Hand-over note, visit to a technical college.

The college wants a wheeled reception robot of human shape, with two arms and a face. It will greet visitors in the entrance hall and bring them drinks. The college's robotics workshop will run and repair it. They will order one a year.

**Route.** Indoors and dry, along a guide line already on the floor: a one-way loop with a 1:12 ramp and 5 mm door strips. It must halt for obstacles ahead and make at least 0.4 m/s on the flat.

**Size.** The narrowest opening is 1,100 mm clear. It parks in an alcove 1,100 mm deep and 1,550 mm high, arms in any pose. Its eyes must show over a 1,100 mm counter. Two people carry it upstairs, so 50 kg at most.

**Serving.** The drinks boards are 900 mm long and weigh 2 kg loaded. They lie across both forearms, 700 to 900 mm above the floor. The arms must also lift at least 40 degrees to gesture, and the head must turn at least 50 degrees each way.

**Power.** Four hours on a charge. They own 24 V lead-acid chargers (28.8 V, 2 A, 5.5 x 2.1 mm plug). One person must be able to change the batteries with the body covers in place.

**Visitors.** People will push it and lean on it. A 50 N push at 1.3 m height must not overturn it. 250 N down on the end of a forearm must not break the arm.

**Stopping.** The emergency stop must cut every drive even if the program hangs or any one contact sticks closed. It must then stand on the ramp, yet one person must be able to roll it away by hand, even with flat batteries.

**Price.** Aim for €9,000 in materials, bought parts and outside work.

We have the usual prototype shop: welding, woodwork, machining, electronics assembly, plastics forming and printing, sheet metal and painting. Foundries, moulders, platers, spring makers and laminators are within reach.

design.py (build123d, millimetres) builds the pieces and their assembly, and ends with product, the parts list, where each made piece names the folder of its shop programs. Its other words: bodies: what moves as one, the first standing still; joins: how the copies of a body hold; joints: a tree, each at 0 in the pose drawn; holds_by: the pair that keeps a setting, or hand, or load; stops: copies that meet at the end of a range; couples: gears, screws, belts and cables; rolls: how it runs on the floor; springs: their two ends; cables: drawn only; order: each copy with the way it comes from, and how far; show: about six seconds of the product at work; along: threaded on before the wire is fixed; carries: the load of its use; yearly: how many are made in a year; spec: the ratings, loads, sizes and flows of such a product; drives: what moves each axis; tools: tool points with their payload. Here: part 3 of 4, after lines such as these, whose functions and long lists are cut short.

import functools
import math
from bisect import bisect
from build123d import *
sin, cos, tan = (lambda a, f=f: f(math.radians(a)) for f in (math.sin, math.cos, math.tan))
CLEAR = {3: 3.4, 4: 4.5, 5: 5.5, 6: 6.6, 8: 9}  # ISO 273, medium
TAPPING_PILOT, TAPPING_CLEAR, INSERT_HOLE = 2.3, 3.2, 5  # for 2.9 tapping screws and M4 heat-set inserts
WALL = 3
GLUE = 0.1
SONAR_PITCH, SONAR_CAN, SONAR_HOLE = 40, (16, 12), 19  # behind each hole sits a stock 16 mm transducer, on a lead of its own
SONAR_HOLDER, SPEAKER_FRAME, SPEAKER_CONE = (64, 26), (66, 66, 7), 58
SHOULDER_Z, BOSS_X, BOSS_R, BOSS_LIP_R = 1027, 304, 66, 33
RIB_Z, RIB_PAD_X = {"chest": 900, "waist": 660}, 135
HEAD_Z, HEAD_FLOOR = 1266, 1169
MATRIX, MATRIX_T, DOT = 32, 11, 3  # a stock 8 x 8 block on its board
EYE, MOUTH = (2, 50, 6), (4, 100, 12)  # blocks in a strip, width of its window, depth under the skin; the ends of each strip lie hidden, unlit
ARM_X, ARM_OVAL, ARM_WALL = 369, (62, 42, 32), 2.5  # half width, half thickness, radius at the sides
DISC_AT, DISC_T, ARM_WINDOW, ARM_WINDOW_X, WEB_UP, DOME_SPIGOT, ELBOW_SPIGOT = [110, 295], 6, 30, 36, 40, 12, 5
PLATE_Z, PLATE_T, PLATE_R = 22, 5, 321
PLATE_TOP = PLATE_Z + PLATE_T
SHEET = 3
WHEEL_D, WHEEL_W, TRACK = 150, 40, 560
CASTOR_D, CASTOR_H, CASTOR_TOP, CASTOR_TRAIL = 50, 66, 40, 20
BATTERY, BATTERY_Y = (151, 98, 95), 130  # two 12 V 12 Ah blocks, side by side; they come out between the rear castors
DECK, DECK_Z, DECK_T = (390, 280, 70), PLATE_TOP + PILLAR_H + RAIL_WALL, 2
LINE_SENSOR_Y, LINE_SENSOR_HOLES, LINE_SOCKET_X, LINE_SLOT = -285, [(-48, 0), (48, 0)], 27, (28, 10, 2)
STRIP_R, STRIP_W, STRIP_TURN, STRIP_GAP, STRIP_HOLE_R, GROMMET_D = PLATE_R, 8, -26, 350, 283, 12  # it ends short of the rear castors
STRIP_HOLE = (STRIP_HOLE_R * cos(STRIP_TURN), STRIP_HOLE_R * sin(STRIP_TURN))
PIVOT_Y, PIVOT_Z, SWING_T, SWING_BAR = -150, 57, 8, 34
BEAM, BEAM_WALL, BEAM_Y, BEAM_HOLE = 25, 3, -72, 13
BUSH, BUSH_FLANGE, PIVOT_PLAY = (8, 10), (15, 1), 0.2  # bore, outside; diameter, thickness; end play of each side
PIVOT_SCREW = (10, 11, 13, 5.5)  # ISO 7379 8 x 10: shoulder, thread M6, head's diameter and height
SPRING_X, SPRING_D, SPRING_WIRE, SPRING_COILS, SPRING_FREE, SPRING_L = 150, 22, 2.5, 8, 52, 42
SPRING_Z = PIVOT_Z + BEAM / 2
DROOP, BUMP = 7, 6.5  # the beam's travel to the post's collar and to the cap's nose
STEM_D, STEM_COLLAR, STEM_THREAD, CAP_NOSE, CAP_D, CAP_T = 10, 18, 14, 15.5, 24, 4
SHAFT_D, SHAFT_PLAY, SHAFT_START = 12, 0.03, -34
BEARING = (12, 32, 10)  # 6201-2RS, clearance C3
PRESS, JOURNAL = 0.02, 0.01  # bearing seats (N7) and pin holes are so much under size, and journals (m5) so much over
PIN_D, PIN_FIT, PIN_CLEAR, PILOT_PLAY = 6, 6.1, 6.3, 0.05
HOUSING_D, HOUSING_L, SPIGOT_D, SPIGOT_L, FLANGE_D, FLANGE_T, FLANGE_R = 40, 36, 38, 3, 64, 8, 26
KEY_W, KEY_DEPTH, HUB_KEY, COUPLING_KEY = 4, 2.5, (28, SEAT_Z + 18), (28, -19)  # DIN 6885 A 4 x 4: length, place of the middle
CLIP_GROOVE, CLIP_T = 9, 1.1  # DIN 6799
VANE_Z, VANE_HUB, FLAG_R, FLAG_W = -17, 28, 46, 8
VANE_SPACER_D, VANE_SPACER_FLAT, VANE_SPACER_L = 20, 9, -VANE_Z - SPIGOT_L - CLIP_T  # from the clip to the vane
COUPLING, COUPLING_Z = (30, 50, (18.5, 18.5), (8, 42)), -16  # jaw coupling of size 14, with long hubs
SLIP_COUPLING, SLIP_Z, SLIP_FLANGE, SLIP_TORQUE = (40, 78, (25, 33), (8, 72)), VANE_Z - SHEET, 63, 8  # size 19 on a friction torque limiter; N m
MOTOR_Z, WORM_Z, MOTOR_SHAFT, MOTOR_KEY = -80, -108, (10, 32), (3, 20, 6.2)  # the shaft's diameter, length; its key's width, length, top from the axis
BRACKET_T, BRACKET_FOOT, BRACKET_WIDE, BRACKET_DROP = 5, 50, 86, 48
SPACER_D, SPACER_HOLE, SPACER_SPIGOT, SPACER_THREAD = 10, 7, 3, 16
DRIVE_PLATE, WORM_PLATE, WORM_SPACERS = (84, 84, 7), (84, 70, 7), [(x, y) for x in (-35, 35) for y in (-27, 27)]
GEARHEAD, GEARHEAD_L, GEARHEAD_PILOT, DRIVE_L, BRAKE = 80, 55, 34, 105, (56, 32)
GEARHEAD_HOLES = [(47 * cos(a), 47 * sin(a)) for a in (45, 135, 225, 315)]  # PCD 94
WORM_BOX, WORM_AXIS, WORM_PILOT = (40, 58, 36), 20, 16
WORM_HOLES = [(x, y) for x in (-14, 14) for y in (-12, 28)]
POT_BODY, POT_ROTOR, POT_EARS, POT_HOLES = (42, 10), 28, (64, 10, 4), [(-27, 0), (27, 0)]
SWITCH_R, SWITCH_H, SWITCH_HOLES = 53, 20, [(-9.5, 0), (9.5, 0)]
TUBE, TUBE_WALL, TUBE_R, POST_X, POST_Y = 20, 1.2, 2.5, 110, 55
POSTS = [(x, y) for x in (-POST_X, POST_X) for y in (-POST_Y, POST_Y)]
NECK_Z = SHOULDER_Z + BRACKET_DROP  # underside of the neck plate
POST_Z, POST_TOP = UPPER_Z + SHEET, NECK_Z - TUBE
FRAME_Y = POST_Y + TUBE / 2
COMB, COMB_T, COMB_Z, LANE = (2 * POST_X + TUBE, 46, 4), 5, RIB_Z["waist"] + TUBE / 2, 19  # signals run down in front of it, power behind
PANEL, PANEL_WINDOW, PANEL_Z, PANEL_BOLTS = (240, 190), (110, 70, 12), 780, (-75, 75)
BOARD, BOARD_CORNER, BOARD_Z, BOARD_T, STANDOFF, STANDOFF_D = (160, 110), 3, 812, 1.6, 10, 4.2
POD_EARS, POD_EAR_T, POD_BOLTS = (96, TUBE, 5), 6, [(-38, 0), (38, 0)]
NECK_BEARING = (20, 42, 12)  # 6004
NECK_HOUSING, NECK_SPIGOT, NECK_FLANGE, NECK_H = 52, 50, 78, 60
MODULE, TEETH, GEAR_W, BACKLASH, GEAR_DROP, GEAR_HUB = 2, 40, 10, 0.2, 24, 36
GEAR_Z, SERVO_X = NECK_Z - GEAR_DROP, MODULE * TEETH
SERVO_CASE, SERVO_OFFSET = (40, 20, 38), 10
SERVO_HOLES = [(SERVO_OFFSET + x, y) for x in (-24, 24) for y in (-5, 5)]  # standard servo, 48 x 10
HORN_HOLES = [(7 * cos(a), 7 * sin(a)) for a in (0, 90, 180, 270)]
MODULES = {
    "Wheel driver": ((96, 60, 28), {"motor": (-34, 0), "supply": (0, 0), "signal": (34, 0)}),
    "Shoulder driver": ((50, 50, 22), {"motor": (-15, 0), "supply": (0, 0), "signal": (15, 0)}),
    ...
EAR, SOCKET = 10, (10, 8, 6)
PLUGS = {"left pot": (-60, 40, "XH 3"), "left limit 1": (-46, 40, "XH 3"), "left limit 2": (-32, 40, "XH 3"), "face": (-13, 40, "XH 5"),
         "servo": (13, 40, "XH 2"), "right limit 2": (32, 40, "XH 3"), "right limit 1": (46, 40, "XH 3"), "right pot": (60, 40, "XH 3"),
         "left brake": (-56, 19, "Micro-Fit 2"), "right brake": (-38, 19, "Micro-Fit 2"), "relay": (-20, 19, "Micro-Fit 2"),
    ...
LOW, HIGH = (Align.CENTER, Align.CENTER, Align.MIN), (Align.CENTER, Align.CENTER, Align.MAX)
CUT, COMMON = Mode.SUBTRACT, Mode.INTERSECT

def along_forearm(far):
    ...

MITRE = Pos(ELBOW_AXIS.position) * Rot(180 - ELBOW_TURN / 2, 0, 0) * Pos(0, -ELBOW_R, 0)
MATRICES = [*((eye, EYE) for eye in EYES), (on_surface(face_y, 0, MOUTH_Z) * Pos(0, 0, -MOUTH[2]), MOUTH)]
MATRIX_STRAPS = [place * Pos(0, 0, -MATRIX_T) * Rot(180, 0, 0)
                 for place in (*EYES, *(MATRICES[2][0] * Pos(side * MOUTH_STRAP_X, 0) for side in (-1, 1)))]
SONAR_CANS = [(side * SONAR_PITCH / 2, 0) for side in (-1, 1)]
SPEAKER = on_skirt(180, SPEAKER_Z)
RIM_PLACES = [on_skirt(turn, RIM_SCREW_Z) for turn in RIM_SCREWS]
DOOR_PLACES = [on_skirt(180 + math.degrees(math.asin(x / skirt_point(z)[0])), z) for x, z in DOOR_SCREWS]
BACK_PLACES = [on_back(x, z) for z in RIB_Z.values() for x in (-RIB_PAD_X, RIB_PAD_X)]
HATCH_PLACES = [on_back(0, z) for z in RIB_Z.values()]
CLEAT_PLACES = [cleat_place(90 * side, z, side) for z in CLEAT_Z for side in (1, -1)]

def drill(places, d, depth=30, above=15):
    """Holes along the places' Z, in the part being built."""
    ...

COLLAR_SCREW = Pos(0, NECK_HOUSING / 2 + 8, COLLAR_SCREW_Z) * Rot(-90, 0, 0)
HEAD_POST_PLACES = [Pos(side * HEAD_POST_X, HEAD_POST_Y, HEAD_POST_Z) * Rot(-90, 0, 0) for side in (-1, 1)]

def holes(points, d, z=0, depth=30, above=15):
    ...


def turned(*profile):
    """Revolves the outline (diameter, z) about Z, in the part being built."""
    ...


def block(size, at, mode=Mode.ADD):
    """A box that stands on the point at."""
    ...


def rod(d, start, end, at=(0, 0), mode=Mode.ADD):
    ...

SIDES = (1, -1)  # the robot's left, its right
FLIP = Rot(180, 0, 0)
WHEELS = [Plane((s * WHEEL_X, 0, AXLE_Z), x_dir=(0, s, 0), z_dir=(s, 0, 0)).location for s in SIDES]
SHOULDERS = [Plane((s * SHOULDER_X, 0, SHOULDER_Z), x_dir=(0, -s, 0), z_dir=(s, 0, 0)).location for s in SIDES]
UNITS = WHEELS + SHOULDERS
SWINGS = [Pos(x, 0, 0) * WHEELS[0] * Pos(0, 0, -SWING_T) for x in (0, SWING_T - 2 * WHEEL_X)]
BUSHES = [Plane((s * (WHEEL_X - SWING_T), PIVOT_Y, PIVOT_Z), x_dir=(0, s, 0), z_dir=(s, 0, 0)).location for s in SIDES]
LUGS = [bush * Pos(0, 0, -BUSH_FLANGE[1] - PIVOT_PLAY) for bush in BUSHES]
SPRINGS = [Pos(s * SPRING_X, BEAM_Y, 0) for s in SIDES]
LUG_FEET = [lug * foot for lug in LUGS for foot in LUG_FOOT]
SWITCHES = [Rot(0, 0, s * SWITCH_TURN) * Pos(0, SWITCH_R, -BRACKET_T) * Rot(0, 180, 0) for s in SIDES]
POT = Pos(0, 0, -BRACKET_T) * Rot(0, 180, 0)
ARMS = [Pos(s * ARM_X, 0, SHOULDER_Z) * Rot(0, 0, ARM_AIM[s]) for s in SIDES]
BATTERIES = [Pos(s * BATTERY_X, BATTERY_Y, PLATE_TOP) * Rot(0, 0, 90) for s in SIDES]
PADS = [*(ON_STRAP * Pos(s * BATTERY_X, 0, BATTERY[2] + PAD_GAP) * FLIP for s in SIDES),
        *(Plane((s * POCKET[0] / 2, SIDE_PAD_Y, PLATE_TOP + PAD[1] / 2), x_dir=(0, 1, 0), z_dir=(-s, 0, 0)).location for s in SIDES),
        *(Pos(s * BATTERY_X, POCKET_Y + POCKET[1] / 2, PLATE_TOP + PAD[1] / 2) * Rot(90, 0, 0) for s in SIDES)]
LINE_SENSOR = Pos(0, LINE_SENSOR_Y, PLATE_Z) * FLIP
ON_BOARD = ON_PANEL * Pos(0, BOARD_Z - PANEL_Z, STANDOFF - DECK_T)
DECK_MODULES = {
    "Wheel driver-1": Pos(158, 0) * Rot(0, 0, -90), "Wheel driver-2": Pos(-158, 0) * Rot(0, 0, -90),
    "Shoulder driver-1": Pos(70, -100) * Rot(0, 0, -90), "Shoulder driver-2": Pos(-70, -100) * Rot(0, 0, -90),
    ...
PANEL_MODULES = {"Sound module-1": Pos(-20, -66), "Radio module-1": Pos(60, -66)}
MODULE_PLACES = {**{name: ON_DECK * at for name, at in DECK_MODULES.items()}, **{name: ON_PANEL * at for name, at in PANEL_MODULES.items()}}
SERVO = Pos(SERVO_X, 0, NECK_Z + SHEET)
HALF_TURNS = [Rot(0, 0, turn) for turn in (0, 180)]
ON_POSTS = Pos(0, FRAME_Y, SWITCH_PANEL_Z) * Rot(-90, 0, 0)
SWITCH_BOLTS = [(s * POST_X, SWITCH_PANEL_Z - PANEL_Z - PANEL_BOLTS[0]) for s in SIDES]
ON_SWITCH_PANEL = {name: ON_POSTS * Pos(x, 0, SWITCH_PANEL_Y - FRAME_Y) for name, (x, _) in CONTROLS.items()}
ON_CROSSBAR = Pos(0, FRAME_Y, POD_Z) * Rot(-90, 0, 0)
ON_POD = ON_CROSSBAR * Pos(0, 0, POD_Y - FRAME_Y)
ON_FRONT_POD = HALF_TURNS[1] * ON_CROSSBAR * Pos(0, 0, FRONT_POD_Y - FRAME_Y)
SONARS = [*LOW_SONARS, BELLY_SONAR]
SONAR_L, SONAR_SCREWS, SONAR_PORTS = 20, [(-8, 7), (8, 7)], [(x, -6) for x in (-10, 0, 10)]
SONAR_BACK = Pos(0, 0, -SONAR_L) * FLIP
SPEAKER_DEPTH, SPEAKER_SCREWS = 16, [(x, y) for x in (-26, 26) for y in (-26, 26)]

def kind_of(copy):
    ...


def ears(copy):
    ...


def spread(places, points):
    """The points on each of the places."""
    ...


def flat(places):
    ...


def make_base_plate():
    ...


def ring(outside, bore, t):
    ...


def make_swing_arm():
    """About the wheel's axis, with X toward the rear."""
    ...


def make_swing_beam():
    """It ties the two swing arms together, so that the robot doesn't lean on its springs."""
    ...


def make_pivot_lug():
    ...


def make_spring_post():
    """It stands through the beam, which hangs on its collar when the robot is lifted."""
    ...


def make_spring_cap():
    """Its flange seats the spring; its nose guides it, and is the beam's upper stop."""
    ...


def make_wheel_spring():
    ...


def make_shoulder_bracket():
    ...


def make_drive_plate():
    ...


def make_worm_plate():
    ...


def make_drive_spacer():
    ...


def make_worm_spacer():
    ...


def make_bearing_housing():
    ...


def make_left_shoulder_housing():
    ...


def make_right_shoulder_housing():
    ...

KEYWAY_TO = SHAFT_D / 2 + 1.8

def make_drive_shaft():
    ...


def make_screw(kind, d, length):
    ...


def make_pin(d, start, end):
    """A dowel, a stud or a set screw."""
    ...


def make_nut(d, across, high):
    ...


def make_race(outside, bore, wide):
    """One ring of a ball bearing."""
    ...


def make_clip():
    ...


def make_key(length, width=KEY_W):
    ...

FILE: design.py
COUPLING_KEYWAYS = (KEYWAY_TO, MOTOR_KEY[2] + 0.2)


def coupling(sizes, middle):
    """Each hub has a keyway, and a set screw over its key; middle is the outline from the spider to the motor's end."""
    d, length, (near, far), screws = sizes
    with BuildPart() as part:
        turned((SHAFT_D, 0), (d, 0), (d, -near), *middle, (MOTOR_SHAFT[0], -length), (MOTOR_SHAFT[0], far - length), (8, far - length),
               (8, -near), (SHAFT_D, -near))
        for width, to, deep, z in zip((KEY_W, MOTOR_KEY[0]), COUPLING_KEYWAYS, (near, far), (-near, -length)):
            block((width, to, deep), (0, to / 2, z), CUT)
        drill([Pos(0, 0, -z) * Rot(-90, 0, 0) for z in screws], 4, 0, d)
    return part.part


def make_coupling():
    d, length, (near, far), _ = COUPLING
    return coupling(COUPLING, [(d - 1, -near), (d - 1, far - length), (d, far - length), (d, -length)])


def make_slip_coupling():
    """Disc springs press its flange between two linings; the ring nut sets the torque."""
    d, length, (near, _), _ = SLIP_COUPLING
    return coupling(SLIP_COUPLING, [(d - 1, -near), (d - 1, -41), (SLIP_FLANGE, -41), (SLIP_FLANGE, -52), (45, -52), (45, -66),
                                    (COUPLING[0], -66), (COUPLING[0], -length)])


def make_pivot_bush():
    """Sold over size, to be pressed in."""
    bore, outside, (flange, t) = BUSH[0], BUSH[1] + 0.04, BUSH_FLANGE
    with BuildPart() as part:
        turned((bore + 0.05, -t), (flange, -t), (flange, 0), (outside, 0), (outside, SWING_T - 0.5), (outside - 0.6, SWING_T),
               (bore + 0.05, SWING_T))
    return part.part


def make_pivot_screw():
    """Its shoulder stands on z = 0."""
    shoulder, threaded, head, high = PIVOT_SCREW
    with BuildPart() as part:
        turned((0, -threaded), (4.8, -threaded), (6, 0.6 - threaded), (6, 0), (BUSH[0], 0), (BUSH[0], shoulder), (head, shoulder),
               (head, shoulder + high), (0, shoulder + high))
        with BuildSketch(Plane.XY.offset(shoulder + high)):
            RegularPolygon(2, 6, major_radius=False)
        extrude(amount=-3.3, mode=CUT)
    return part.part


def make_wheel():
    r = WHEEL_D
    with BuildPart() as part:
        turned((SHAFT_D, 0), (32, 0), (34, 15), (r - 44, 15), (r - 40, 0), (r, 0), (r, WHEEL_W), (r - 40, WHEEL_W), (r - 44, 25), (34, 25),
               (32, WHEEL_W), (SHAFT_D, WHEEL_W))
        fillet(part.edges().filter_by(GeomType.CIRCLE).group_by(SortBy.RADIUS)[-1], 8)
        block((KEY_W, KEYWAY_TO, WHEEL_W), (0, KEYWAY_TO / 2, 0), CUT)
        holes([(35 * cos(a), 35 * sin(a)) for a in range(30, 390, 60)], 22, WHEEL_W)
    return part.part


def make_drive_motor():
    """Brushless motor with its 80 mm gearhead and its brake; the mounting face is z = 0."""
    with BuildPart() as part:
        with BuildSketch():
            RectangleRounded(GEARHEAD, GEARHEAD, 5)
        extrude(amount=-GEARHEAD_L)
        rod(70, -GEARHEAD_L, -DRIVE_L)
        rod(BRAKE[0], -DRIVE_L, -DRIVE_L - BRAKE[1])
        rod(GEARHEAD_PILOT - PILOT_PLAY, 0, 2)
        block((16, 10, 20), (0, 37, 6 - DRIVE_L))  # the motor's socket
        block((10, 10, 8), (0, BRAKE[0] / 2 + 1, -DRIVE_L - BRAKE[1] / 2 - 4))  # the brake's
        holes(GEARHEAD_HOLES, CLEAR[5], 0, GEARHEAD_L)
        holes([(0, 0)], MOTOR_SHAFT[0] + 0.06, 0, 20)
    return part.part


def make_motor_shaft(start):
    """With its key, as sold."""
    (d, length), (width, key, top) = MOTOR_SHAFT, MOTOR_KEY
    with BuildPart() as part:
        rod(d, start, length)
        add(Pos(0, top - width, length - 2 - key / 2) * make_key(key, width))
    return part.part


def make_worm_motor():
    w, h, deep = WORM_BOX
    with BuildPart() as part:
        with BuildSketch():
            with Locations((0, h / 2 - WORM_AXIS)):
                RectangleRounded(w, h, 3)
        extrude(amount=-deep)
        rod(WORM_PILOT - PILOT_PLAY, 0, 2)
        with Locations(Pos(0, h - WORM_AXIS, -deep / 2) * Rot(-90, 0, 0)):
            Cylinder(15.5, 57, align=LOW)
            with Locations((0, 0, 57)):
                Box(*SOCKET, align=LOW)
        holes(WORM_HOLES, 4, 0, 9)
        holes([(0, 0)], MOTOR_SHAFT[0] + 0.06, 0, deep - 3)
    return part.part


def make_pot():
    """It lies round the arm's own shaft, so it reads true after the coupling has slipped."""
    d, t = POT_BODY
    with BuildPart() as part:
        with BuildSketch():
            SlotOverall(*POT_EARS[:2])
        extrude(amount=POT_EARS[2])
        rod(d, 0, t)
        block((SOCKET[0], 2 * SOCKET[2], SOCKET[1]), (0, d / 2, t - SOCKET[1]))
        holes(POT_HOLES, CLEAR[3])
        holes([(0, 0)], POT_ROTOR + 0.1)
    return part.part


def make_pot_rotor():
    with BuildPart() as part:
        with BuildSketch():
            Circle(POT_ROTOR / 2)
            with BuildSketch(mode=CUT):
                Circle((VANE_SPACER_D - PRESS) / 2)
                with Locations((0, -VANE_SPACER_FLAT - VANE_SPACER_D / 2)):
                    Rectangle(VANE_SPACER_D, VANE_SPACER_D, mode=CUT)
        extrude(amount=POT_BODY[1])
    return part.part


def make_limit_switch():
    """A slot photo switch; the vane's flag passes through its gap."""
    middle = -(VANE_Z - SHEET / 2) - BRACKET_T
    with BuildPart() as part:
        block((26, 7, 3), (0, 0, 0))
        block((7, 17.5, SWITCH_H), (0, -5.25, 0))
        block((8, 9, 5), (0, -9.5, middle - 2.5), CUT)
        block((6, 6, 4), (0, 0, SWITCH_H))  # socket
        holes(SWITCH_HOLES, CLEAR[3])
    return part.part


def make_servo():
    """Upside down, its ears on z = 0 and its shaft on the axis."""
    with BuildPart() as part:
        block(SERVO_CASE, (SERVO_OFFSET, 0, -10))
        block((55, 18, 2.5), (SERVO_OFFSET, 0, 0))
        block((4, 4, 7), (32, 0, 20))  # cable outlet
        holes(SERVO_HOLES, 4, 0, 1, 3)
        holes([(0, 0)], 6.06, -10, 1, 8)
    return part.part


HORN_Z = GEAR_Z + GEAR_W - NECK_Z - SHEET


def make_servo_horn():
    with BuildPart() as part:
        turned((0, HORN_Z - 2), (6.9, HORN_Z - 2), (6.9, HORN_Z), (20, HORN_Z), (20, HORN_Z + 3), (9, HORN_Z + 3), (9, -10.1), (6, -10.1),
               (6, -2.1), (0, -2.1))
        holes(HORN_HOLES, 3, HORN_Z, 1, 3)
    return part.part


def make_castor_top():
    with BuildPart() as part:
        turned((0, CASTOR_H - 16), (14, CASTOR_H - 16), (14, CASTOR_H - 13), (10, CASTOR_H - 13), (10, CASTOR_H - 5),
               (CASTOR_TOP, CASTOR_H - 5), (CASTOR_TOP, CASTOR_H), (8, CASTOR_H), (8, CASTOR_H + 17), (0, CASTOR_H + 17))
    return part.part


def make_castor_fork():
    with BuildPart() as part:
        with BuildSketch(Plane.YZ):
            Polygon((-15, CASTOR_H - 10), (CASTOR_TRAIL - 6, CASTOR_D / 2 - 6), (CASTOR_TRAIL + 7, CASTOR_D / 2 - 6), (15, CASTOR_H - 10),
                    align=None)
        extrude(amount=13, both=True)
        block((21, 80, CASTOR_H - 12.9), (0, 0, 0), CUT)
        rod(CASTOR_TOP, CASTOR_H - 12.9, CASTOR_H - 5.05)
        holes([(0, 0)], 10.1, CASTOR_H)
        with Locations(Pos(0, CASTOR_TRAIL, CASTOR_D / 2) * Rot(0, 90, 0)):
            Cylinder(3, 28)
    return part.part


def make_castor_wheel():
    with BuildPart() as part:
        rod(CASTOR_D, -10.4, 10.4)
        fillet(part.edges().filter_by(GeomType.CIRCLE), 5)
        rod(6.1, -11, 11, mode=CUT)
    return part.part


TERMINALS = {"+": (62, -30), "-": (62, 30)}


def make_battery():
    with BuildPart() as part:
        with BuildSketch():
            RectangleRounded(*BATTERY[:2], 3)
        extrude(amount=BATTERY[2])
        for x, y in TERMINALS.values():
            block((6.3, 4, 6), (x, y, BATTERY[2]))
    return part.part


@functools.cache
def make_module(kind):
    """A cased module on two ears, with its keyed sockets on top."""
    (length, width, height), sockets = MODULES[kind]
    with BuildPart() as part:
        block((length + 2 * EAR, min(width, 20), 2), (0, 0, 0))
        block((length, width, height), (0, 0, 0))
        if "driver" in kind:
            for y in (-20, -14, 14, 20):
                block((length, 3, 12), (0, y, height - 12), CUT)  # cooling fins
        for x, y in sockets.values():
            block(SOCKET, (x, y, height))
        holes(ears(kind), CLEAR[3])
    return part.part


def make_line_sensor():
    with BuildPart() as part:
        block((108, 16, 1.6), (0, 0, 6))
        for x, y in LINE_SENSOR_HOLES:
            rod(7, 0, 6, (x, y))
        for k in range(6):
            block((6, 10, 4), (15 * k - 37.5, 0, 7.6))
        block((22.5, 6, 7), (LINE_SOCKET_X, 0, -1))  # an upright JST XH 8 socket, in the slot of the base plate
        holes(LINE_SENSOR_HOLES, CLEAR[3])
    return part.part


def make_light_strip():
    with BuildPart() as part:
        add(ring(2 * STRIP_R, 2 * (STRIP_R - STRIP_W), 2))
        block((STRIP_GAP, STRIP_R, 2), (0, STRIP_R, 0), CUT)
    return part.part


def make_sonar_transducer():
    """Its front lies at z = 0."""
    d, length = SONAR_CAN
    with BuildPart() as part:
        rod(d, -length, 0)
        holes([(0, 0)], d - 3, 0, 2)
        block((7, 4, 4), (0, 0, -length - 4))  # the sleeve over its two pins
    return part.part


def make_sonar_board():
    with BuildPart() as part:
        block((28, 24, BOARD_T), (0, 0, 0))
        for x, y in SONAR_PORTS:
            block((8, 5, SOCKET[2]), (x, y, BOARD_T))
        holes(SONAR_SCREWS, TAPPING_CLEAR)
    return part.part

def make_speaker():
    """Its face lies on z = 0 and its magnet points to +Z."""
    with BuildPart() as part:
        with BuildSketch():
            RectangleRounded(*SPEAKER_FRAME)
        extrude(amount=2)
        turned((0, 2), (60, 2), (36, 16), (40, 16), (40, 28), (0, 28))
        add(Cone(28, 8, 11, align=LOW, mode=Mode.PRIVATE), mode=CUT)
        block(SOCKET, (0, 0, 28))
        holes(SPEAKER_SCREWS, TAPPING_CLEAR)
    return part.part


def matrix_ports(blocks):
    return {name: (side * (blocks * MATRIX / 2 - 8), 0) for name, side in (("in", -1), ("out", 1))}


def matrix(blocks):
    """The lit face lies on z = 0."""
    with BuildPart() as part:
        block((blocks * MATRIX, MATRIX, MATRIX_T), (0, 0, -MATRIX_T))
        with BuildSketch():
            with GridLocations(MATRIX / 8, MATRIX / 8, 8 * blocks, 8):
                Rectangle(DOT, DOT)
        extrude(amount=-0.4, mode=CUT)
        for x, y in matrix_ports(blocks).values():
            block(SOCKET, (x, y, -MATRIX_T - SOCKET[2]))
    return part.part


def make_eye_matrix():
    return matrix(EYE[0])


def make_mouth_matrix():
    return matrix(MOUTH[0])


def make_stop_button():
    with BuildPart() as part:
        turned((0, -44), (20, -44), (20, -16), (22, -16), (22, 0), (29, 0), (29, 6), (18, 8), (18, 14), (40, 14), (40, 20), (32, 25),
               (0, 27))
    return part.part


def make_release_button():
    with BuildPart() as part:
        turned((0, -36), (20, -36), (20, -16), (22, -16), (22, 0), (29, 0), (29, 7), (27, 9), (22, 9), (22, 8), (0, 8))
    return part.part


def make_breaker():
    with BuildPart() as part:
        block((19, 32, 36), (0, 0, -DECK_T - 36))
        rod(12, -DECK_T, 8)
        rod(4, 8, 22)
    return part.part


def make_charge_socket():
    with BuildPart() as part:
        turned((0, -13), (6.5, -13), (6.5, -8), (8, -8), (8, 0), (10, 0), (10, 2), (5.7, 2), (5.7, -6), (0, -6))
    return part.part


# ======== Where the fasteners sit

MOTORS = [*(unit * Pos(0, 0, MOTOR_Z) for unit in WHEELS), *(unit * Pos(0, 0, WORM_Z) for unit in SHOULDERS)]
COUPLINGS = [*((unit * Pos(0, 0, COUPLING_Z), COUPLING) for unit in WHEELS), *((unit * Pos(0, 0, SLIP_Z), SLIP_COUPLING) for unit in SHOULDERS)]
BEARING_PLACES = spread(UNITS, [(0, 0, -SPIGOT_L), (0, 0, HOUSING_L - BEARING[2])])
NECK_BEARING_PLACES = [Pos(0, 0, NECK_Z + z) for z in (0, NECK_H - NECK_BEARING[2])]
UNIT_SWITCHES = [unit * switch for unit in SHOULDERS for switch in SWITCHES]
BENDS = [Pos(s * ARM_X, 0, SHOULDER_Z) * Rot(0, 0, 90 - 90 * s) for s in SIDES]
FACING_BACK, FACING_FRONT = Rot(-90, 0, 0), Rot(90, 0, 0)
RIB_STUDS = [Pos(x, 0, z) * FACING_BACK for z in RIB_Z.values() for x in (-POST_X, POST_X)]
RIVET_NUTS = [*(Pos(x, -FRAME_Y, PANEL_Z + y) * FACING_FRONT for y in PANEL_BOLTS for x in (-POST_X, POST_X)),
              *spread([ON_POSTS], SWITCH_BOLTS)]
POD_NUTS = spread([turn * ON_CROSSBAR for turn in HALF_TURNS], POD_BOLTS)
RUNGS = [(s * POST_X, z) for z in RIB_Z.values() for s in SIDES]
SPEAKER_SEAT = SPEAKER * Pos(0, 0, -SPEAKER_DEPTH) * FLIP
RIM_NUTS = [place * Pos(0, 0, -WALL - GLUE - SHEET) * FLIP for place in RIM_PLACES]
MODULE_SCREWS = [screw for copy, place in MODULE_PLACES.items() for screw in spread([place], ears(copy))]
DECK_SCREWS = 2 * len(DECK_MODULES)


def lift(places, z, turn=Location()):
    return [place * Pos(0, 0, z) * turn for place in places]


# The M4 inserts: their places, and the pieces that hold them
INSERT_PLACES = [*lift([*BACK_PLACES, *HATCH_PLACES, *CLEAT_PLACES, *DOOR_PLACES], -WALL - 0.3), *HEAD_POST_PLACES,
                 COLLAR_SCREW * Pos(0, 0, -1)]
INSERT_HOSTS = ["Chest rib-2", "Chest rib-2", "Waist rib-2", "Waist rib-2", "Chest rib-2", "Waist rib-2", "Lower cleat-1", "Lower cleat-2",
                "Upper cleat-1", "Upper cleat-2", *["Door frame-1"] * len(DOOR_PLACES), "Head front-1", "Head front-1", "Neck collar-1"]


# ======== Cables

def port(place, point, way=(0, 0, 1), body="chassis"):
    at = (place * Pos(*point)).position
    return body, at, (place * Pos(*point) * Pos(*way)).position - at


def socket(copy, name):
    (_, _, height), sockets = MODULES[kind_of(copy)]
    return port(MODULE_PLACES[copy], (*sockets[name], height + SOCKET[2]))


def plug(name, aside=0):
    x, y, _ = PLUGS[name]
    return port(ON_BOARD, (x + aside, y, BOARD_T))


def terminal(battery, pole):
    return port(BATTERIES[battery], (*TERMINALS[pole], BATTERY[2] + 6))


def off(end, far):
    return end[1] + end[2] * far


def level(end, z):
    return Vector(end[1].X, end[1].Y, z)


def lane(end, y):
    return Vector(end[1].X, y, end[1].Z)


def cable(d, colour, start, corners, end):
    """From one socket to another, round the corners at a radius of five diameters plus 6, or what the runs leave."""
    points = [start[1], *map(Vector, corners), end[1]]
    through = [(points[0], start[2])]
    for k in range(1, len(points) - 1):
        before, after = points[k] - points[k - 1], points[k + 1] - points[k]
        lead = min((5 * d + 6) * tan(before.get_angle(after) / 2), before.length * (0.9 if k == 1 else 0.48),
                   after.length * (0.9 if k == len(points) - 2 else 0.48))
        lead = max(lead, min(10, 0.4 * before.length, 0.4 * after.length))
        through += [(points[k] - before.normalized() * lead, before.normalized()),
                    (points[k] + after.normalized() * lead, after.normalized())]
    through.append((points[-1], end[2] * -1))
    if start[0] == "swing frame":
        del through[1]  # it hangs in a free bow, which follows the wheels' travel
    bodies = [start[0], *("head" if at.Z > HEAD_FLOOR else "chassis" for at, _ in through[1:])]
    return {"d": d, "finish": colour + " rubber",
            "through": [[body, [round(v, 2) for v in at], [round(v, 3) for v in heading]] for body, (at, heading) in zip(bodies, through)]}


def hop(d, colour, start, end, z, *between):
    """Up from one socket, across at height z, and down into another."""
    return cable(d, colour, start, [level(start, z), *between, level(end, z)], end)


def drop(d, colour, start, end, y, z, aside=0):
    """Out from a socket in the trunk to a lane between the posts, down it through the comb, and across to the lower deck."""
    top = lane(start, y) + Vector(aside, 0, 0)
    return cable(d, colour, start, [top, (top.X, y, z), level(end, z)], end)


def loop(d, colour, start, end, far):
    return cable(d, colour, start, [off(start, far), off(end, far)], end)


def wiring():
    fuse, guard, relay, main, drives = (functools.partial(socket, copy)
                                        for copy in ("Fuse holder-1", "Battery guard-1", "Relay-1", "Terminal block-1", "Terminal block-2"))
    twelve, six, five = (functools.partial(socket, f"Converter {volts} V-1") for volts in (12, 6, 5))
    release, breaker, charge = ([port(ON_SWITCH_PANEL[name], (x, 0, z), (0, 0, -1)) for x in (-half, half)]
                                for name, half, z in (("release", 5, -36), ("breaker", 5, -DECK_T - 36), ("charge", 1.8, -13)))
    stop = port(ON_POD, (0, 5, -44), (0, 0, -1))
    link = [port(place, (x, 0, -44), (0, 0, -1)) for place, x in ((ON_FRONT_POD, -7), (ON_POD, 7))]  # puts the two stop buttons in series
    plus, minus, sound = terminal(0, "+"), terminal(1, "-"), functools.partial(socket, "Sound module-1")
    strip = port(Rot(0, 0, STRIP_TURN), (STRIP_R - STRIP_W / 2, 0, PLATE_Z - 2), (0, 0, -1))
    line, speaker = port(LINE_SENSOR, (LINE_SOCKET_X, 0, -1), (0, 0, -1)), port(SPEAKER_SEAT, (0, 0, 34))
    boards = [[port(place * SONAR_BACK, (x, y, BOARD_T + SOCKET[2])) for x, y in SONAR_PORTS] for place in SONARS]
    sonars = [ports[1] for ports in boards]
    servo = [port(SERVO, (34, 0, z), (1, 0, 0)) for z in (22, 25)]
    lamps = [{name: port(place, (x, y, -MATRIX_T - SOCKET[2]), (0, 0, -1), "head") for name, (x, y) in matrix_ports(blocks).items()}
             for place, (blocks, _, _) in MATRICES]
    found = [
        hop(3.5, "red", terminal(0, "-"), terminal(1, "+"), 155),
        cable(3.5, "red", plus, [level(plus, 240), level(fuse("in"), 240)], fuse("in")),
        cable(3.5, "black", minus, [level(minus, 274), level(main(1), 274)], main(1)),
        drop(3.5, "red", breaker[1], fuse("out"), LANE, 300), drop(3.5, "red", breaker[0], guard("in"), LANE, 290),
        hop(6, "black", guard("out"), main(2), 262),
        drop(2, "red", charge[1], fuse("charge"), LANE, 310, 2), drop(2, "black", charge[0], main(5), LANE, 304, -2),
        cable(2, "red", charge[1], [off(charge[1], 14), off(charge[1], 48) + Vector(6, 0, -8), off(release[0], 25)], release[0]),
        cable(3, "yellow", release[1], [lane(release[1], 50), lane(plug("release"), 50)], plug("release")),
        cable(4, "yellow", stop, [off(stop, 14), (0, 72, POST_TOP - 8), (0, 30, POST_TOP - 8), lane(plug("stop"), 34)], plug("stop")),
        cable(4, "yellow", link[0], [off(link[0], 14), (7, -72, POST_TOP - 8), (7, 0, POST_TOP - 25), (7, 72, POST_TOP - 8),
                                     off(link[1], 14)], link[1]),
        drop(2, "red", plug("rails", -3), main(4), LANE, 280, 2), drop(2.5, "grey", plug("neck enable"), six("enable"), -LANE, 270),
        drop(2, "red", plug("relay", -1.5), relay("86"), LANE, 296, 1), drop(2, "black", plug("relay", 1.5), relay("85"), LANE, 322, -3),
        hop(3.5, "red", main(3), relay("30"), 246), hop(3.5, "red", relay("87"), drives(3), 256),
        hop(3.5, "black", main(0), drives(7), 228), drop(3, "black", plug("rails", 1.5), drives(4), LANE, 316),
        hop(4, "black", main(6), twelve("in"), 244), hop(4, "black", drives(1), six("in"), 230), hop(4, "black", main(7), five("in"), 230),
        drop(3, "red", plug("supply"), five("out"), -LANE, 262),
        drop(3, "red", sound("supply"), twelve("out"), -LANE, 274),
        cable(2.5, "red", strip, [level(strip, 11), (*STRIP_HOLE, 11), (*STRIP_HOLE, 290), level(twelve("out 2"), 290)], twelve("out 2")),
        cable(3, "red", six("out"), [level(six("out"), 260), (-76, LANE, 310), (-76, LANE, 900), (134, 34, 950), (138, 34, 1060),
                                     off(servo[1], 28)], servo[1]),
        cable(2, "yellow", plug("servo"), [lane(plug("servo"), -10), (0, 16, 915), (128, 27, 960), (134, 27, 1060), off(servo[0], 22)],
              servo[0]),
        loop(3, "grey", plug("radio"), socket("Radio module-1", "signal"), 24), loop(2.5, "grey", plug("sound"), sound("signal"), 18),
        cable(3, "black", sound("speaker"), [lane(sound("speaker"), -LANE), (4, -LANE, 470), (0, 200, 390), off(speaker, 40)], speaker),
        cable(4, "grey", plug("line"), [lane(plug("line"), -LANE), (-7, -LANE, 440), level(line, 170)], line),
        cable(3, "grey", plug("belly sonar"), [lane(plug("belly sonar"), -LANE), (15, -LANE, 540), off(sonars[2], 110)], sonars[2]),
        cable(4, "grey", plug("face"), [lane(plug("face"), -5), (0, 0, 960), (0, 0, 1225), (45, 45, 1265), (-20, 50, 1290),
                                        off(lamps[0]["in"], 70)], lamps[0]["in"]),
        loop(4, "grey", lamps[0]["out"], lamps[2]["in"], 26), loop(4, "grey", lamps[2]["out"], lamps[1]["in"], 26)]
    for place, ports in zip(SONARS, boards):
        for (x, y), end in zip(SONAR_CANS, ports[::2]):
            can = port(place, (x, y, -SONAR_CAN[1] - 4), (0, 0, -1))
            found.append(cable(1.5, "black", can, [off(can, 24), off(end, 12)], end))
    for k, (side, s) in enumerate((("left", 1), ("right", -1))):
        wheel, shoulder = (functools.partial(socket, f"{name} driver-{k + 1}") for name in ("Wheel", "Shoulder"))
        motor, brake = (port(MOTORS[k], at, (0, 1, 0), "swing frame")
                        for at in ((0, 42, 16 - DRIVE_L), (0, BRAKE[0] / 2 + 6, -DRIVE_L - BRAKE[1] / 2)))
        worm, output = port(MOTORS[k + 2], (0, WORM_BOX[1] - WORM_AXIS + 57 + SOCKET[2], -WORM_BOX[2] / 2), (0, 1, 0)), plug(f"{side} brake")
        riser = lane(output, LANE) + Vector(0 if s > 0 else -8, 0, 0)
        pot, sonar = port(SHOULDERS[k] * POT, (0, POT_BODY[0] / 2 + SOCKET[2], POT_BODY[1] - SOCKET[1] / 2), (0, 1, 0)), plug(f"{side} sonar")
        found += [
            hop(5, "black", drives(6 if s > 0 else 0), wheel("supply"), 266), hop(7, "black", motor, wheel("motor"), 252),
            cable(3, "black", brake, [level(brake, 205), (riser.X, -35, 205), (riser.X, -35, 300), (riser.X, LANE, 360), riser], output),
            hop(4, "black", drives(5 if s > 0 else 2), shoulder("supply"), 252),
            cable(4, "black", worm, [off(worm, 52), (s * 84, LANE, 840), (s * 84, LANE, 375), (s * 78, -50, 290),
                                     level(shoulder("motor"), 250)], shoulder("motor")),
            drop(3, "grey", plug(f"{side} wheel"), wheel("signal"), -LANE, 300),
            drop(3, "grey", plug(f"{side} shoulder"), shoulder("signal"), -LANE, 284),
            cable(3, "grey", sonar, [lane(sonar, -LANE), (sonar[1].X, -LANE, 430), (s * 100, -240, 330), off(sonars[1 - k], 70)],
                  sonars[1 - k]),
            cable(2.5, "grey", pot, [level(pot, 955), (s * 160, -28, 955), (s * 60, -28, 955), lane(plug(f"{side} pot"), -28)],
                  plug(f"{side} pot"))]
        for j in (0, 1):
            switch, end = port(UNIT_SWITCHES[2 * k + j], (0, 0, SWITCH_H + 4)), plug(f"{side} limit {j + 1}")
            found.append(cable(2.5, "grey", switch, [(end[1].X, switch[1].Y, switch[1].Z), lane(end, switch[1].Y)], end))
    return found


def risers():
    """Where the cables pass the comb: x, y and diameter."""
    return [(a[0], a[1], lead["d"]) for lead in wiring() for (_, a, _),
            (_, b, _) in zip(lead["through"], lead["through"][1:]) if (a[2] - COMB_Z) * (b[2] - COMB_Z) < 0]


# ======== Lists for the product

def n(name, first, last=None):
    """The copies first to last of a piece; all up to first, if there is no last."""
    return [f"{name}-{k}" for k in (range(first, last + 1) if last else range(1, first + 1))]


def of(name, k, each=1):
    """The copies that belong to the k-th unit, counted from 0."""
    return n(name, k * each + 1, (k + 1) * each)


def put(copies, heading=None, travel=40):
    step = {"put": [copies] if isinstance(copies, str) else copies}
    if isinstance(heading, Location):
        heading = Plane(heading).z_dir
    return {**step, "from": [round(v, 5) for v in heading], "travel": travel} if heading else step


def one_by_one(copies, places, travel=30):
    return [put(copy, place, travel) for copy, place in zip(copies, places)]


def group(name, steps, heading, travel):
    return [{"group": name, "steps": steps}, put("@" + name, heading, travel)]


UP, DOWN, FRONT, BACK = (0, 0, 1), (0, 0, -1), (0, -1, 0), (0, 1, 0)
CORES, LAMPS = ["Left arm core-1", "Right arm core-1"], ["Eye matrix-1", "Eye matrix-2", "Mouth matrix-1"]
SONAR_HOLDERS = [*n("Low sonar holder", 2), "Belly sonar holder-1"]
HOUSINGS = [*n("Bearing housing", 2), "Left shoulder housing-1", "Right shoulder housing-1"]
CASTOR_MOUNTS = [*n("Castor bridge", 2), *n("Castor stay", 2)]


def bearing_unit(k):
    """The shaft is pressed into the outboard bearing while a tube backs its inner ring through the empty seat.
    The inboard bearing follows under a sleeve that bears on both its rings, so the balls take no pressing force."""
    out, inward, away = UNITS[k], UNITS[k] * FLIP, UNITS[k] * FACING_BACK
    rings = lambda j: [f"Outer ring-{2 * k + j}", f"Inner ring-{2 * k + j}"]
    return [put(HOUSINGS[k]), put(rings(2), out, 20), put(of("Drive shaft", k), out, 80), put(rings(1), inward, 45),
            put(of("Shaft clip", k), out * Rot(0, -90, 0), 25), put(of("Locating pin", k), out, 50),
            put([*of("Hub key", k), *of("Coupling key", k)], away, 12)]


def along_path(copies, *moves):
    return {"put": copies, "path": [[round(v, 3) for v in move] for move in moves]}


def inserts(host):
    return [put(f"Insert-{j + 1}", INSERT_PLACES[j]) for j, name in enumerate(INSERT_HOSTS) if name == host]


def coupled(k):
    return [put(of("Coupling", k) if k < 2 else of("Slip coupling", k - 2), UNITS[k] * FLIP, 45),
            put(f"Coupling screw-{2 * k + 1}", UNITS[k] * FACING_BACK)]


def swing_frame():
    """Both wheel drives are finished on the bench."""
    steps = [put("Swing beam-1")]
    for k, s in enumerate(SIDES):
        steps += [put(of("Swing arm", k), (s, 0, 0)), put(of("Pivot bush", k), (-s, 0, 0), 20)]
    for k, s in enumerate(SIDES):
        out, inward = (s, 0, 0), (-s, 0, 0)
        steps += [{"group": f"drive {k + 1}",
                   "steps": [put([*of("Drive motor", k), *of("Drive motor shaft", k)]), put(of("Drive plate", k), out),
                             put(of("Drive spacer", k, 4), out), put(of("Drive motor screw", k, 4), inward, 80)]},
                  along_path([f"@drive {k + 1}"], (-s * (SPACER_SPIGOT + 1), 0, 0), (0, 0, 120)), put(of("Spacer screw", k, 4), out)]
        steps += group(f"wheel unit {k + 1}", [*bearing_unit(k), *coupled(k)], out, 80)
        steps += [put(of("Wheel housing screw", k, 4), out, 50), put(f"Coupling screw-{2 * k + 2}", UP, 60), put(of("Wheel", k), out, 50),
                  put(of("End washer", k), out), put(of("End screw", k), out)]
    return steps


def shoulder_drive(k):
    """A shoulder's whole drive is one unit from the bench."""
    out, inward = SHOULDERS[k], SHOULDERS[k] * FLIP
    motor = [put([*of("Worm motor", k), *of("Worm motor shaft", k)]), put(of("Worm plate", k), out), put(of("Worm screw", k, 4), out),
             put(of("Worm spacer", k, 4), out), put(of("Worm plate screw", k, 4), inward)]
    return [*bearing_unit(k + 2), put(of("Shoulder bracket", k), inward), put(of("Housing screw", k, 4), out, 50),
            put(of("Vane spacer", k), inward), put([*of("Potentiometer", k), *of("Potentiometer rotor", k)], inward),
            put(of("Potentiometer screw", k, 2), inward), put(of("Limit vane", k), inward),
            *(put(f"Limit switch-{2 * k + j + 1}", UNIT_SWITCHES[2 * k + j] * FACING_BACK, 25) for j in (0, 1)),
            put(of("Switch screw", k, 4), inward), *coupled(k + 2), *group(f"worm drive {k + 1}", motor, inward, 110),
            put(of("Spacer screw", k + 2, 4), out), put(f"Coupling screw-{2 * k + 6}", DOWN, 60)]


def rim_brackets(half):
    """They are screwed to their half of the skirt on the bench, and later to the base plate from above."""
    steps, screws = [], []
    for k, (place, nut) in enumerate(zip(RIM_PLACES, RIM_NUTS)):
        if place.position.Y * half > 0:
            steps += [*group(f"skirt bracket {k + 1}", [put(of("Skirt bracket", k)), put(of("Rim nut", k), nut, 15)], nut, 40),
                      put(of("Rim washer", k), place, 15), put(of("Rim screw", k), place, 20)]
            screws += of("Bracket screw", k, 2)
    return steps, along_path(screws, (0, 0, 130), (0, 700, 0))


def order():
    steps = [put("Base plate-1"), put("Grommet-1", UP), put(n("Pivot lug", 2), UP), put(n("Lug screw", 4), UP),
             put(n("Spring post", 2), UP), put(n("Spring post screw", 2), DOWN, 20)]
    for k, (mount, nut) in enumerate(zip(CASTOR_MOUNTS, [*n("Castor nut", 2), *n("Castor leg", 2)])):
        steps += group(f"castor {k + 1}", [put([*of("Castor top", k), *of("Castor fork", k), *of("Castor wheel", k)]),
                                           put(of("Castor hood", k), UP, 70), put(mount, UP, 60), put(nut, UP)], UP, 100)
    steps += [put(n("Bridge screw", 12), UP, 60)]
    steps += group("swing frame", swing_frame(), UP, 100)
    for k, s in enumerate(SIDES):
        steps += [put(of("Pivot screw", k), (s, 0, 0), 30), put(of("Pivot nut", k), (-s, 0, 0), 15)]
    steps += [put(n("Wheel spring", 2), UP), put(n("Spring cap", 2), UP, 50), put(n("Spring screw", 2), UP, 60),
              put("Line sensor-1", DOWN, 10), put(n("Line sensor screw", 2), DOWN, 15), put("Light strip-1", DOWN, 20),
              put("Battery nest-1", UP, 120), *one_by_one(n("Battery pad", 3, 6), PADS[2:]),
              put(n("Pillar", 4), UP, 150), put(n("Pillar screw", 4), DOWN, 20), put(n("Pillar stud", 4), UP),
              put(n("Castor rail", 2), UP, 50), put(n("Rail screw", 2), UP)]
    steps += group("lower deck", [put("Lower deck-1"), put(n("Module nut", DECK_SCREWS), DOWN), put(list(DECK_MODULES), UP),
                                  put(n("Module screw", DECK_SCREWS), UP)], UP, 40)
    steps += [put(n("Pillar", 5, 8), UP, 60)]
    steps += group("frame", [put("Upper deck-1"), put(n("Post", 4), UP), put(["Rung-1", "Rung-3"], (1, 0, 0)),
                             put(["Rung-2", "Rung-4"], (-1, 0, 0)), put(n("Crossbar", 2), UP), put("Neck plate-1", UP),
                             put(n("Neck nut", 4), DOWN)], UP, 40)
    steps += [put(n("Pillar screw", 5, 8), UP), put(n("Rivet nut", 4), FRONT), put(n("Rivet nut", 5, 8), BACK), put(n("Rivet nut", 9, 10), FRONT),
              put("Cable comb-1", (1, 0, 0), 250), put(n("Comb screw", 2), UP)]
    steps += group("neck", [put("Neck housing-1"), put(["Neck outer ring-2", "Neck inner ring-2"], UP, 20), put("Neck shaft-1", UP, 100),
                            put(["Neck outer ring-1", "Neck inner ring-1"], DOWN, 40), put("Neck stop pin-1", UP, 90)], UP, 50)
    steps += [put(n("Neck screw", 4), UP, 110), put("Neck gear-1", DOWN), put("Gear screw-1", (-1, 0, 0), 60),
              put(["Servo-1", "Servo horn-1"], UP), put(n("Servo screw", 4), UP), put("Servo gear-1", DOWN), put(n("Horn screw", 4), DOWN)]
    for k, s in enumerate(SIDES):
        out = (s, 0, 0)
        steps += group(f"shoulder drive {k + 1}", shoulder_drive(k), out, 170)
        steps += [put(of("Shoulder foot screw", k, 4), UP),
                  put(of("Arm hub", k), out, 50), put(of("End washer", k + 2), out, 60), put(of("End screw", k + 2), out, 75),
                  put(of("Felt ring", k), out, 95)]
    on_panel = (DECK_SCREWS + 1, len(MODULE_SCREWS))
    steps += group("control panel", [put("Board panel-1"), put([*n("Standoff", 6), *n("Module nut", *on_panel)], FRONT),
                                     put("Controller board-1", BACK), put(n("Board screw", 6), BACK),
                                     put(list(PANEL_MODULES), BACK), put(n("Module screw", *on_panel), BACK)], FRONT, 60)
    steps += [put(n("Panel bolt", 4), FRONT)]
    steps += group("switches", [put("Switch panel-1"), put("Release button-1", BACK, 80), put("Release button nut-1", FRONT, 60),
                                put("Breaker-1", FRONT, 60), put("Breaker nut-1", BACK, 60),
                                put("Charge socket-1", BACK, 60), put("Socket nut-1", FRONT)], BACK, 60)
    steps += [put(n("Panel bolt", 5, 6), BACK)]
    steps += group("stop", [put("Stop pod-1"), put("Stop button-1", BACK, 80), put("Stop button nut-1", FRONT, 100)], BACK, 60)
    steps += [put(n("Pod screw", 2), BACK)]
    steps += group("front stop", [put("Front stop pod-1"), put("Stop button-2", FRONT, 80), put("Stop button nut-2", BACK, 120)], FRONT, 60)
    steps += [put(n("Pod screw", 3, 4), FRONT)]
    for k, name in enumerate(("Chest rib", "Waist rib")):
        steps += group(f"front {name.lower()}", [put(f"{name}-1"), put(of("Rib insert", k, 2), BACK)], FRONT, 60)
        steps += group(f"rear {name.lower()}", [put(f"{name}-2"), *inserts(f"{name}-2")], BACK, 60)
    steps += [put(n("Rib stud", 4), BACK, 260), put(n("Rib washer", 4), BACK, 130), put(n("Rib nut", 4), BACK, 130)]
    cleats = [f"{name} cleat-{k}" for name in ("Lower", "Upper") for k in (1, 2)]
    front = [put("Skirt front-1")]
    for k, holder in enumerate(SONAR_HOLDERS):
        front += [put(holder, SONARS[k] * FLIP, 60), put(of("Sonar transducer", k, 2), SONARS[k]),
                  put(of("Sonar board", k), SONARS[k] * FLIP), put(of("Sonar screw", k, 2), SONARS[k] * FLIP)]
    for name, place in zip(cleats, CLEAT_PLACES):
        front += [put(name, place * FLIP, 60), *inserts(name)]
    rear = [put("Skirt rear-1"), put("Speaker ring-1", SPEAKER_SEAT), put("Speaker-1", SPEAKER_SEAT),
            put(n("Speaker screw", 4), SPEAKER_SEAT), *group("door frame", [put("Door frame-1"), *inserts("Door frame-1")], FRONT, 60)]
    for name, half, fitted, heading in (("skirt front", -1, front, FRONT), ("skirt rear", 1, rear, BACK)):
        brackets, screwed = rim_brackets(half)
        steps += [*group(name, fitted + brackets, heading, 400), screwed]
    steps += one_by_one(n("Shell screw", 4), CLEAT_PLACES)
    steps += group("torso front", [put("Torso front-1"), put(n("Torso cleat", 2), BACK, 60), put("Chest shield-1", FRONT, 120)], FRONT, 450)
    steps += group("collar", [put("Neck collar-1"), *inserts("Neck collar-1")], UP, 80)
    steps += [put("Collar screw-1", BACK), put("Torso back-1", BACK, 300), *one_by_one(n("Shell screw", 5, 8), BACK_PLACES),
              put("Rear hatch-1", BACK, 60), *one_by_one(n("Hatch screw", 2), HATCH_PLACES)]
    for k, s in enumerate(SIDES):
        along = ARMS[k] * along_forearm(0)
        steps += [put(("Left", "Right")[k] + " shoulder bend-1", (s, 0, 0), 100), put(of("Bend screw", k), BACK)]
        steps += group(f"arm {k + 1}", [put(CORES[k]), put(of("Core plug", k), UP), put(of("Upper arm", k), UP, 340),
                                        along_path(of("Forearm", k), Plane(ARMS[k] * MITRE).z_dir * (ELBOW_SPIGOT + 1), Plane(along).z_dir * 360),
                                        put(f"Spacer disc-{2 * k + 1}", along, 250), put(f"Spacer disc-{2 * k + 2}", along, 60),
                                        put(of("End dome", k), along)], DOWN, 45)
        steps += [put(of("Cross screw", k), BACK, 60), put(of("Core screw", k), BACK)]
    steps += [put("Head plate-1", UP), put(n("Head plate screw", 3), UP)]
    face = [put("Head front-1"), *inserts("Head front-1"), put("Visor-1", FRONT, 120)]
    face += [put(copy, place * FLIP) for copy, (place, _) in zip(LAMPS, MATRICES)]
    for k, place in enumerate(MATRIX_STRAPS):
        face += [put(of("Matrix strap", k), place), put(of("Matrix screw", k, 2), place)]
    steps += group("face", face, FRONT, 120)
    steps += [put(n("Head post screw", 2), BACK, 70), put("Head back-1", BACK, 120), put(n("Head screw", 4), BACK, 120)]
    # The batteries go in last, as they are changed: through the door, between the rear castors, and under the deck
    steps += [along_path([battery], (0, 0, 44), (0, 90, 0), (0, 0, 42), (0, 320, 0)) for battery in n("Battery", 2)]
    steps += [{"group": "strap", "steps": [put("Battery strap-1"), put(n("Battery pad", 2), DOWN, 100)]},
              along_path(["@strap"], (0, 0, 82), (0, 320, 0)), along_path(n("Strap screw", 2), (0, 0, 95), (0, 320, 0))]
    return steps + [put("Service door-1", BACK, 60), *one_by_one(n("Door screw", 4), DOOR_PLACES)]


def turning(k):
    """What turns with the k-th shaft."""
    return [*of("Drive shaft", k), *of("Inner ring", k, 2), *of("Shaft clip", k), *of("Hub key", k), *of("Coupling key", k),
            *(of("Coupling", k) if k < 2 else of("Slip coupling", k - 2)), *of("Coupling screw", k, 2), *of("End washer", k),
            *of("End screw", k)]


def joins():
    """Glue is epoxy on bare, roughened faces; vanes take retaining compound, felt and foam contact cement,
    the transducers silicone, and the light strip its own tape."""
    found = [[f"Post-{j + 1}", other, "weld"] for j, (x, y) in enumerate(POSTS)
             for other in ("Upper deck-1", f"Crossbar-{1 + (y > 0)}", f"Rung-{1 + (x < 0)}", f"Rung-{3 + (x < 0)}")]  # MIG
    found += [[bar, "Neck plate-1", "weld"] for bar in n("Crossbar", 2)]
    for k in range(4):
        found += [[f"Outer ring-{2 * k + j}", HOUSINGS[k], "press"]
                  for j in (1, 2)] + [[f"Inner ring-{2 * k + j}", f"Drive shaft-{k + 1}", "press"] for j in (1, 2)]
        found += [[f"Shaft clip-{k + 1}", f"Drive shaft-{k + 1}", "snap"], [f"Locating pin-{k + 1}", HOUSINGS[k], "press"]]
    for k in (1, 2):
        found += [[f"Neck outer ring-{k}", "Neck housing-1", "press"], [f"Neck inner ring-{k}", "Neck shaft-1", "press"],
                  [f"Potentiometer rotor-{k}", f"Vane spacer-{k}", "press"]]
        found += [[f"Swing arm-{k}", "Swing beam-1", "weld"], [f"Pivot bush-{k}", f"Swing arm-{k}", "press"]]  # TIG, in a jig
        found += [[f"{a}-{k}", f"{b}-{k}", "glue"] for a, b in (("Felt ring", "Arm hub"), ("Forearm", "Upper arm"), ("End dome", "Forearm"))]
        found += [[f"{name}-{k}", CORES[k - 1], "glue"] for name in ("Core plug", "Upper arm")]
        found += [[f"Limit vane-{k}", f"Drive shaft-{k + 2}", "glue"]]
        found += [[disc, other, "glue"] for disc in of("Spacer disc", k - 1, 2) for other in (CORES[k - 1], f"Forearm-{k}")]
        found += [[f"{name}-{k}", "Skirt front-1", "glue"]
                  for name in ("Lower cleat", "Upper cleat", "Low sonar holder")] + [[f"Torso cleat-{k}", "Torso front-1", "glue"]]
    found += [[name, "Torso front-1", "glue"] for name in ("Chest rib-1", "Waist rib-1", "Chest shield-1")]
    found += [[f"Castor hood-{k + 1}", mount, "glue"] for k, mount in enumerate(CASTOR_MOUNTS)]
    found += [[pad, "Battery strap-1" if k < 2 else "Battery nest-1", "glue"] for k, pad in enumerate(n("Battery pad", len(PADS)))]
    found += [[can, holder, "glue"] for k, holder in enumerate(SONAR_HOLDERS) for can in of("Sonar transducer", k, 2)]
    found += [["Belly sonar holder-1", "Skirt front-1", "glue"], ["Speaker ring-1", "Skirt rear-1", "glue"],
              ["Door frame-1", "Skirt rear-1", "glue"], ["Visor-1", "Head front-1", "glue"], ["Battery nest-1", "Base plate-1", "glue"],
              ["Light strip-1", "Base plate-1", "glue"], ["Neck stop pin-1", "Neck housing-1", "press"]]
    found += [[nut, f"Post-{POSTS.index((round(x), math.copysign(POST_Y, y))) + 1}", "crimp"]
              for nut, (x, y) in zip(n("Rivet nut", len(RIVET_NUTS)), flat(RIVET_NUTS))]
    found += [[nut, f"Crossbar-{2 - k // 2}", "crimp"]
              for k, nut in enumerate(n("Rivet nut", len(RIVET_NUTS) + 1, len(RIVET_NUTS + POD_NUTS)))]
    clinched = [*zip(n("Rim nut", 5), n("Skirt bracket", 5)), *((nut, "Neck plate-1") for nut in n("Neck nut", 4)),
                *((standoff, "Board panel-1") for standoff in n("Standoff", 6)),
                *((nut, "Lower deck-1" if k < DECK_SCREWS else "Board panel-1")
                  for k, nut in enumerate(n("Module nut", len(MODULE_SCREWS))))]
    melted = [*zip(n("Insert", len(INSERT_HOSTS)), INSERT_HOSTS), *zip(n("Rib insert", 4), ["Chest rib-1"] * 2 + ["Waist rib-1"] * 2)]
    return found + [[*pair, "press"] for pair in clinched + melted]  # the nuts clinch into their sheet, and the knurled inserts are melted in


def made(material, finish, *names):
    return {name: {"folder": name.lower().replace(" ", "_"), "material": material, "finish": finish} for name in names}


def unit(name, finish, grams, threads=(), material="steel"):
    return {"bought": name, "finish": finish, "material": material, "grams": grams, **({"threads": list(threads)} if threads else {})}


def thread(d, pitch, start, end, male=False):
    return {"male": male, "d": d, "pitch": pitch, "from": list(start), "to": list(end)}


def set_screw_threads(sizes):
    d, _, _, screws = sizes
    return [thread(4, 0.7, (0, d / 2, -z), (0, to, -z)) for z, to in zip(screws, COUPLING_KEYWAYS)]


WHITE, NAVY = "#f4f3ee paint", "#1b1652 paint"
DRIVE_MOTOR = "BLDC gear motor 24 V 60 W 3.8 A, 3000 rpm, in-line gearhead 50:1, 80 mm square, keyed shaft 10, spring-applied brake 0.12 N m 24 V 5 W"
WORM_MOTOR = "self-locking worm gearmotor 24 V 12 W, 60:1 worm and 10:1 spur stage, 7 N m at 6 rpm, keyed shaft 10"
SERVO_NAME, CASTOR, POT_NAME = "metal-geared servo 6 V 30 kg cm, with round horn", "swivel castor, 50 mm rubber wheel, M8 stem, 40 kg", "hollow-shaft potentiometer 10 k, conductive plastic, push-on bore 20 with flat"
STOP_BUTTON, BREAKER = "emergency stop button, hole 22, head 40, twist release, 2 NC 24 V 3 A", "toggle circuit breaker 32 V DC 15 A, M12 bush"
# Screws in metal threads go in with medium threadlocker, but for those of the covers
STANDARD = {
    "BEARING 6201": ["Outer ring", "Inner ring"], "BEARING 6004": ["Neck outer ring", "Neck inner ring"], "DIN6799 9": ["Shaft clip"],
    "ISO2338 6x12": ["Locating pin"], "ROD M5x158": ["Rib stud"], "ROD M6x30": ["Pillar stud"],
    "ISO4026 M4x6": ["Coupling screw"], "ISO4026 M4x8": ["Collar screw"], "ISO4026 M5x8": ["Gear screw"], "ISO4026 M6x8": ["Core screw"],
    "ISO4026 M6x35": ["Cross screw"],
    "ISO4762 M3x6": ["Module screw", "Servo screw", "Board screw"], "ISO4762 M3x8": ["Switch screw", "Potentiometer screw", "Horn screw"],
    "ISO4762 M3x12": ["Line sensor screw"], "ISO4762 M4x8": ["Head plate screw", "Head post screw"], "ISO4762 M4x12": ["Worm screw"],
    "ISO4762 M5x8": ["Bracket screw", "Bridge screw", "Shoulder foot screw"], "ISO4762 M5x10": ["Panel bolt", "Lug screw"],
    "ISO4762 M5x14": ["Housing screw", "Neck screw", "Strap screw"], "ISO4762 M5x16": ["End screw", "Wheel housing screw"],
    "ISO4762 M5x70": ["Drive motor screw"], "ISO4762 M6x12": ["Rim screw"], "ISO4762 M6x50": ["Spring screw"],
    "ISO7380 M4x10": ["Shell screw", "Bend screw", "Door screw"], "ISO7380 M4x12": ["Hatch screw"],
    "ISO7380 M5x16": ["Spacer screw", "Worm plate screw", "Pod screw"], "ISO7380 M6x16": ["Pillar screw", "Spring post screw", "Rail screw"],
    "TAPPING 2.2x9.5": ["Matrix screw"], "TAPPING 2.9x9.5": ["Sonar screw", "Speaker screw", "Comb screw"],
    "TAPPING 2.9x13": ["Head screw"], "ISO4032 M6": ["Pivot nut"],
    "ISO4032 M5": ["Rib nut"], "ISO7040 M8": ["Castor nut"], "ISO4035 M8x1": ["Socket nut"], "ISO7089 M5": ["Rib washer"],
    "ISO7089 M6": ["Rim washer"],
    "CLINCH M3": ["Module nut"], "CLINCH M5": ["Neck nut"], "CLINCH M6": ["Rim nut"],
    "INSERT M4x6": ["Insert"], "INSERT M5x10": ["Rib insert"], "STANDOFF M3x10": ["Standoff"], "JACK 5.5x2.1": ["Charge socket"]}


def copies(shape, places):
    return [place * shape for place in places]


def screws(name, places):
    kind, size = next(bought for bought, names in STANDARD.items() if name in names).split()
    d, length = map(float, size.strip("M").split("x"))
    return copies(make_pin(d, 0, -length) if kind in ("ISO4026", "ROD") else make_screw(kind, d, length), places)


if __name__ == "__main__":
    HERE = Location()
    assembly = Compound(children=[
        Pos(0, 0, PLATE_Z) * make_base_plate(),  # Base plate-1
        *copies(make_pivot_lug(), LUGS),  # Pivot lug
        *screws("Lug screw", lift(LUG_FEET, -BRACKET_T, FLIP)),  # Lug screw

        *copies(make_pivot_screw(), LUGS),  # Pivot screw
        *copies(make_nut(6, 10, 5.2), lift(LUGS, -BRACKET_T, FLIP)),  # Pivot nut
        *copies(make_pivot_bush(), BUSHES),  # Pivot bush
        *copies(make_swing_arm(), SWINGS),  # Swing arm
        Pos(0, BEAM_Y, PIVOT_Z) * make_swing_beam(),  # Swing beam-1
        *copies(make_spring_post(), lift(SPRINGS, PLATE_TOP)),  # Spring post
        *screws("Spring post screw", lift(SPRINGS, PLATE_Z, FLIP)),  # Spring post screw
        *copies(make_wheel_spring(), lift(SPRINGS, SPRING_Z)),  # Wheel spring
        *copies(make_spring_cap(), lift(SPRINGS, SPRING_Z + BUMP)),  # Spring cap
        *screws("Spring screw", lift(SPRINGS, SPRING_Z + SPRING_L + CAP_T)),  # Spring screw
        *copies(make_shoulder_bracket(), SHOULDERS),  # Shoulder bracket
        *copies(make_drive_plate(), MOTORS[:2]),  # Drive plate
        *copies(make_drive_spacer(), lift(spread(MOTORS[:2], GEARHEAD_HOLES), BRACKET_T)),  # Drive spacer
        *copies(make_worm_plate(), MOTORS[2:]),  # Worm plate
        *copies(make_worm_spacer(), lift(spread(MOTORS[2:], WORM_SPACERS), BRACKET_T)),  # Worm spacer
        *screws("Spacer screw", spread(WHEELS, GEARHEAD_HOLES) + spread(SHOULDERS, WORM_SPACERS)),  # Spacer screw
        *screws("Worm plate screw", lift(spread(MOTORS[2:], WORM_SPACERS), 0, FLIP)),  # Worm plate screw
        *copies(make_bearing_housing(), lift(WHEELS, -SPIGOT_L)),  # Bearing housing
        SHOULDERS[0] * Pos(0, 0, -SPIGOT_L) * make_left_shoulder_housing(),  # Left shoulder housing-1
        SHOULDERS[1] * Pos(0, 0, -SPIGOT_L) * make_right_shoulder_housing(),  # Right shoulder housing-1
        *copies(make_race(BEARING[1], 18.8, BEARING[2]), BEARING_PLACES),  # Outer ring
        *copies(make_race(18.4, BEARING[0], BEARING[2]), BEARING_PLACES),  # Inner ring
        *copies(make_drive_shaft(), UNITS),  # Drive shaft
        *copies(make_clip(), lift(UNITS, -SPIGOT_L - CLIP_T)),  # Shaft clip
        *copies(make_key(HUB_KEY[0]), spread(UNITS, [(0, SHAFT_D / 2 - KEY_DEPTH, HUB_KEY[1])])),  # Hub key
        *copies(make_key(COUPLING_KEY[0]), spread(UNITS, [(0, SHAFT_D / 2 - KEY_DEPTH, COUPLING_KEY[1])])),  # Coupling key
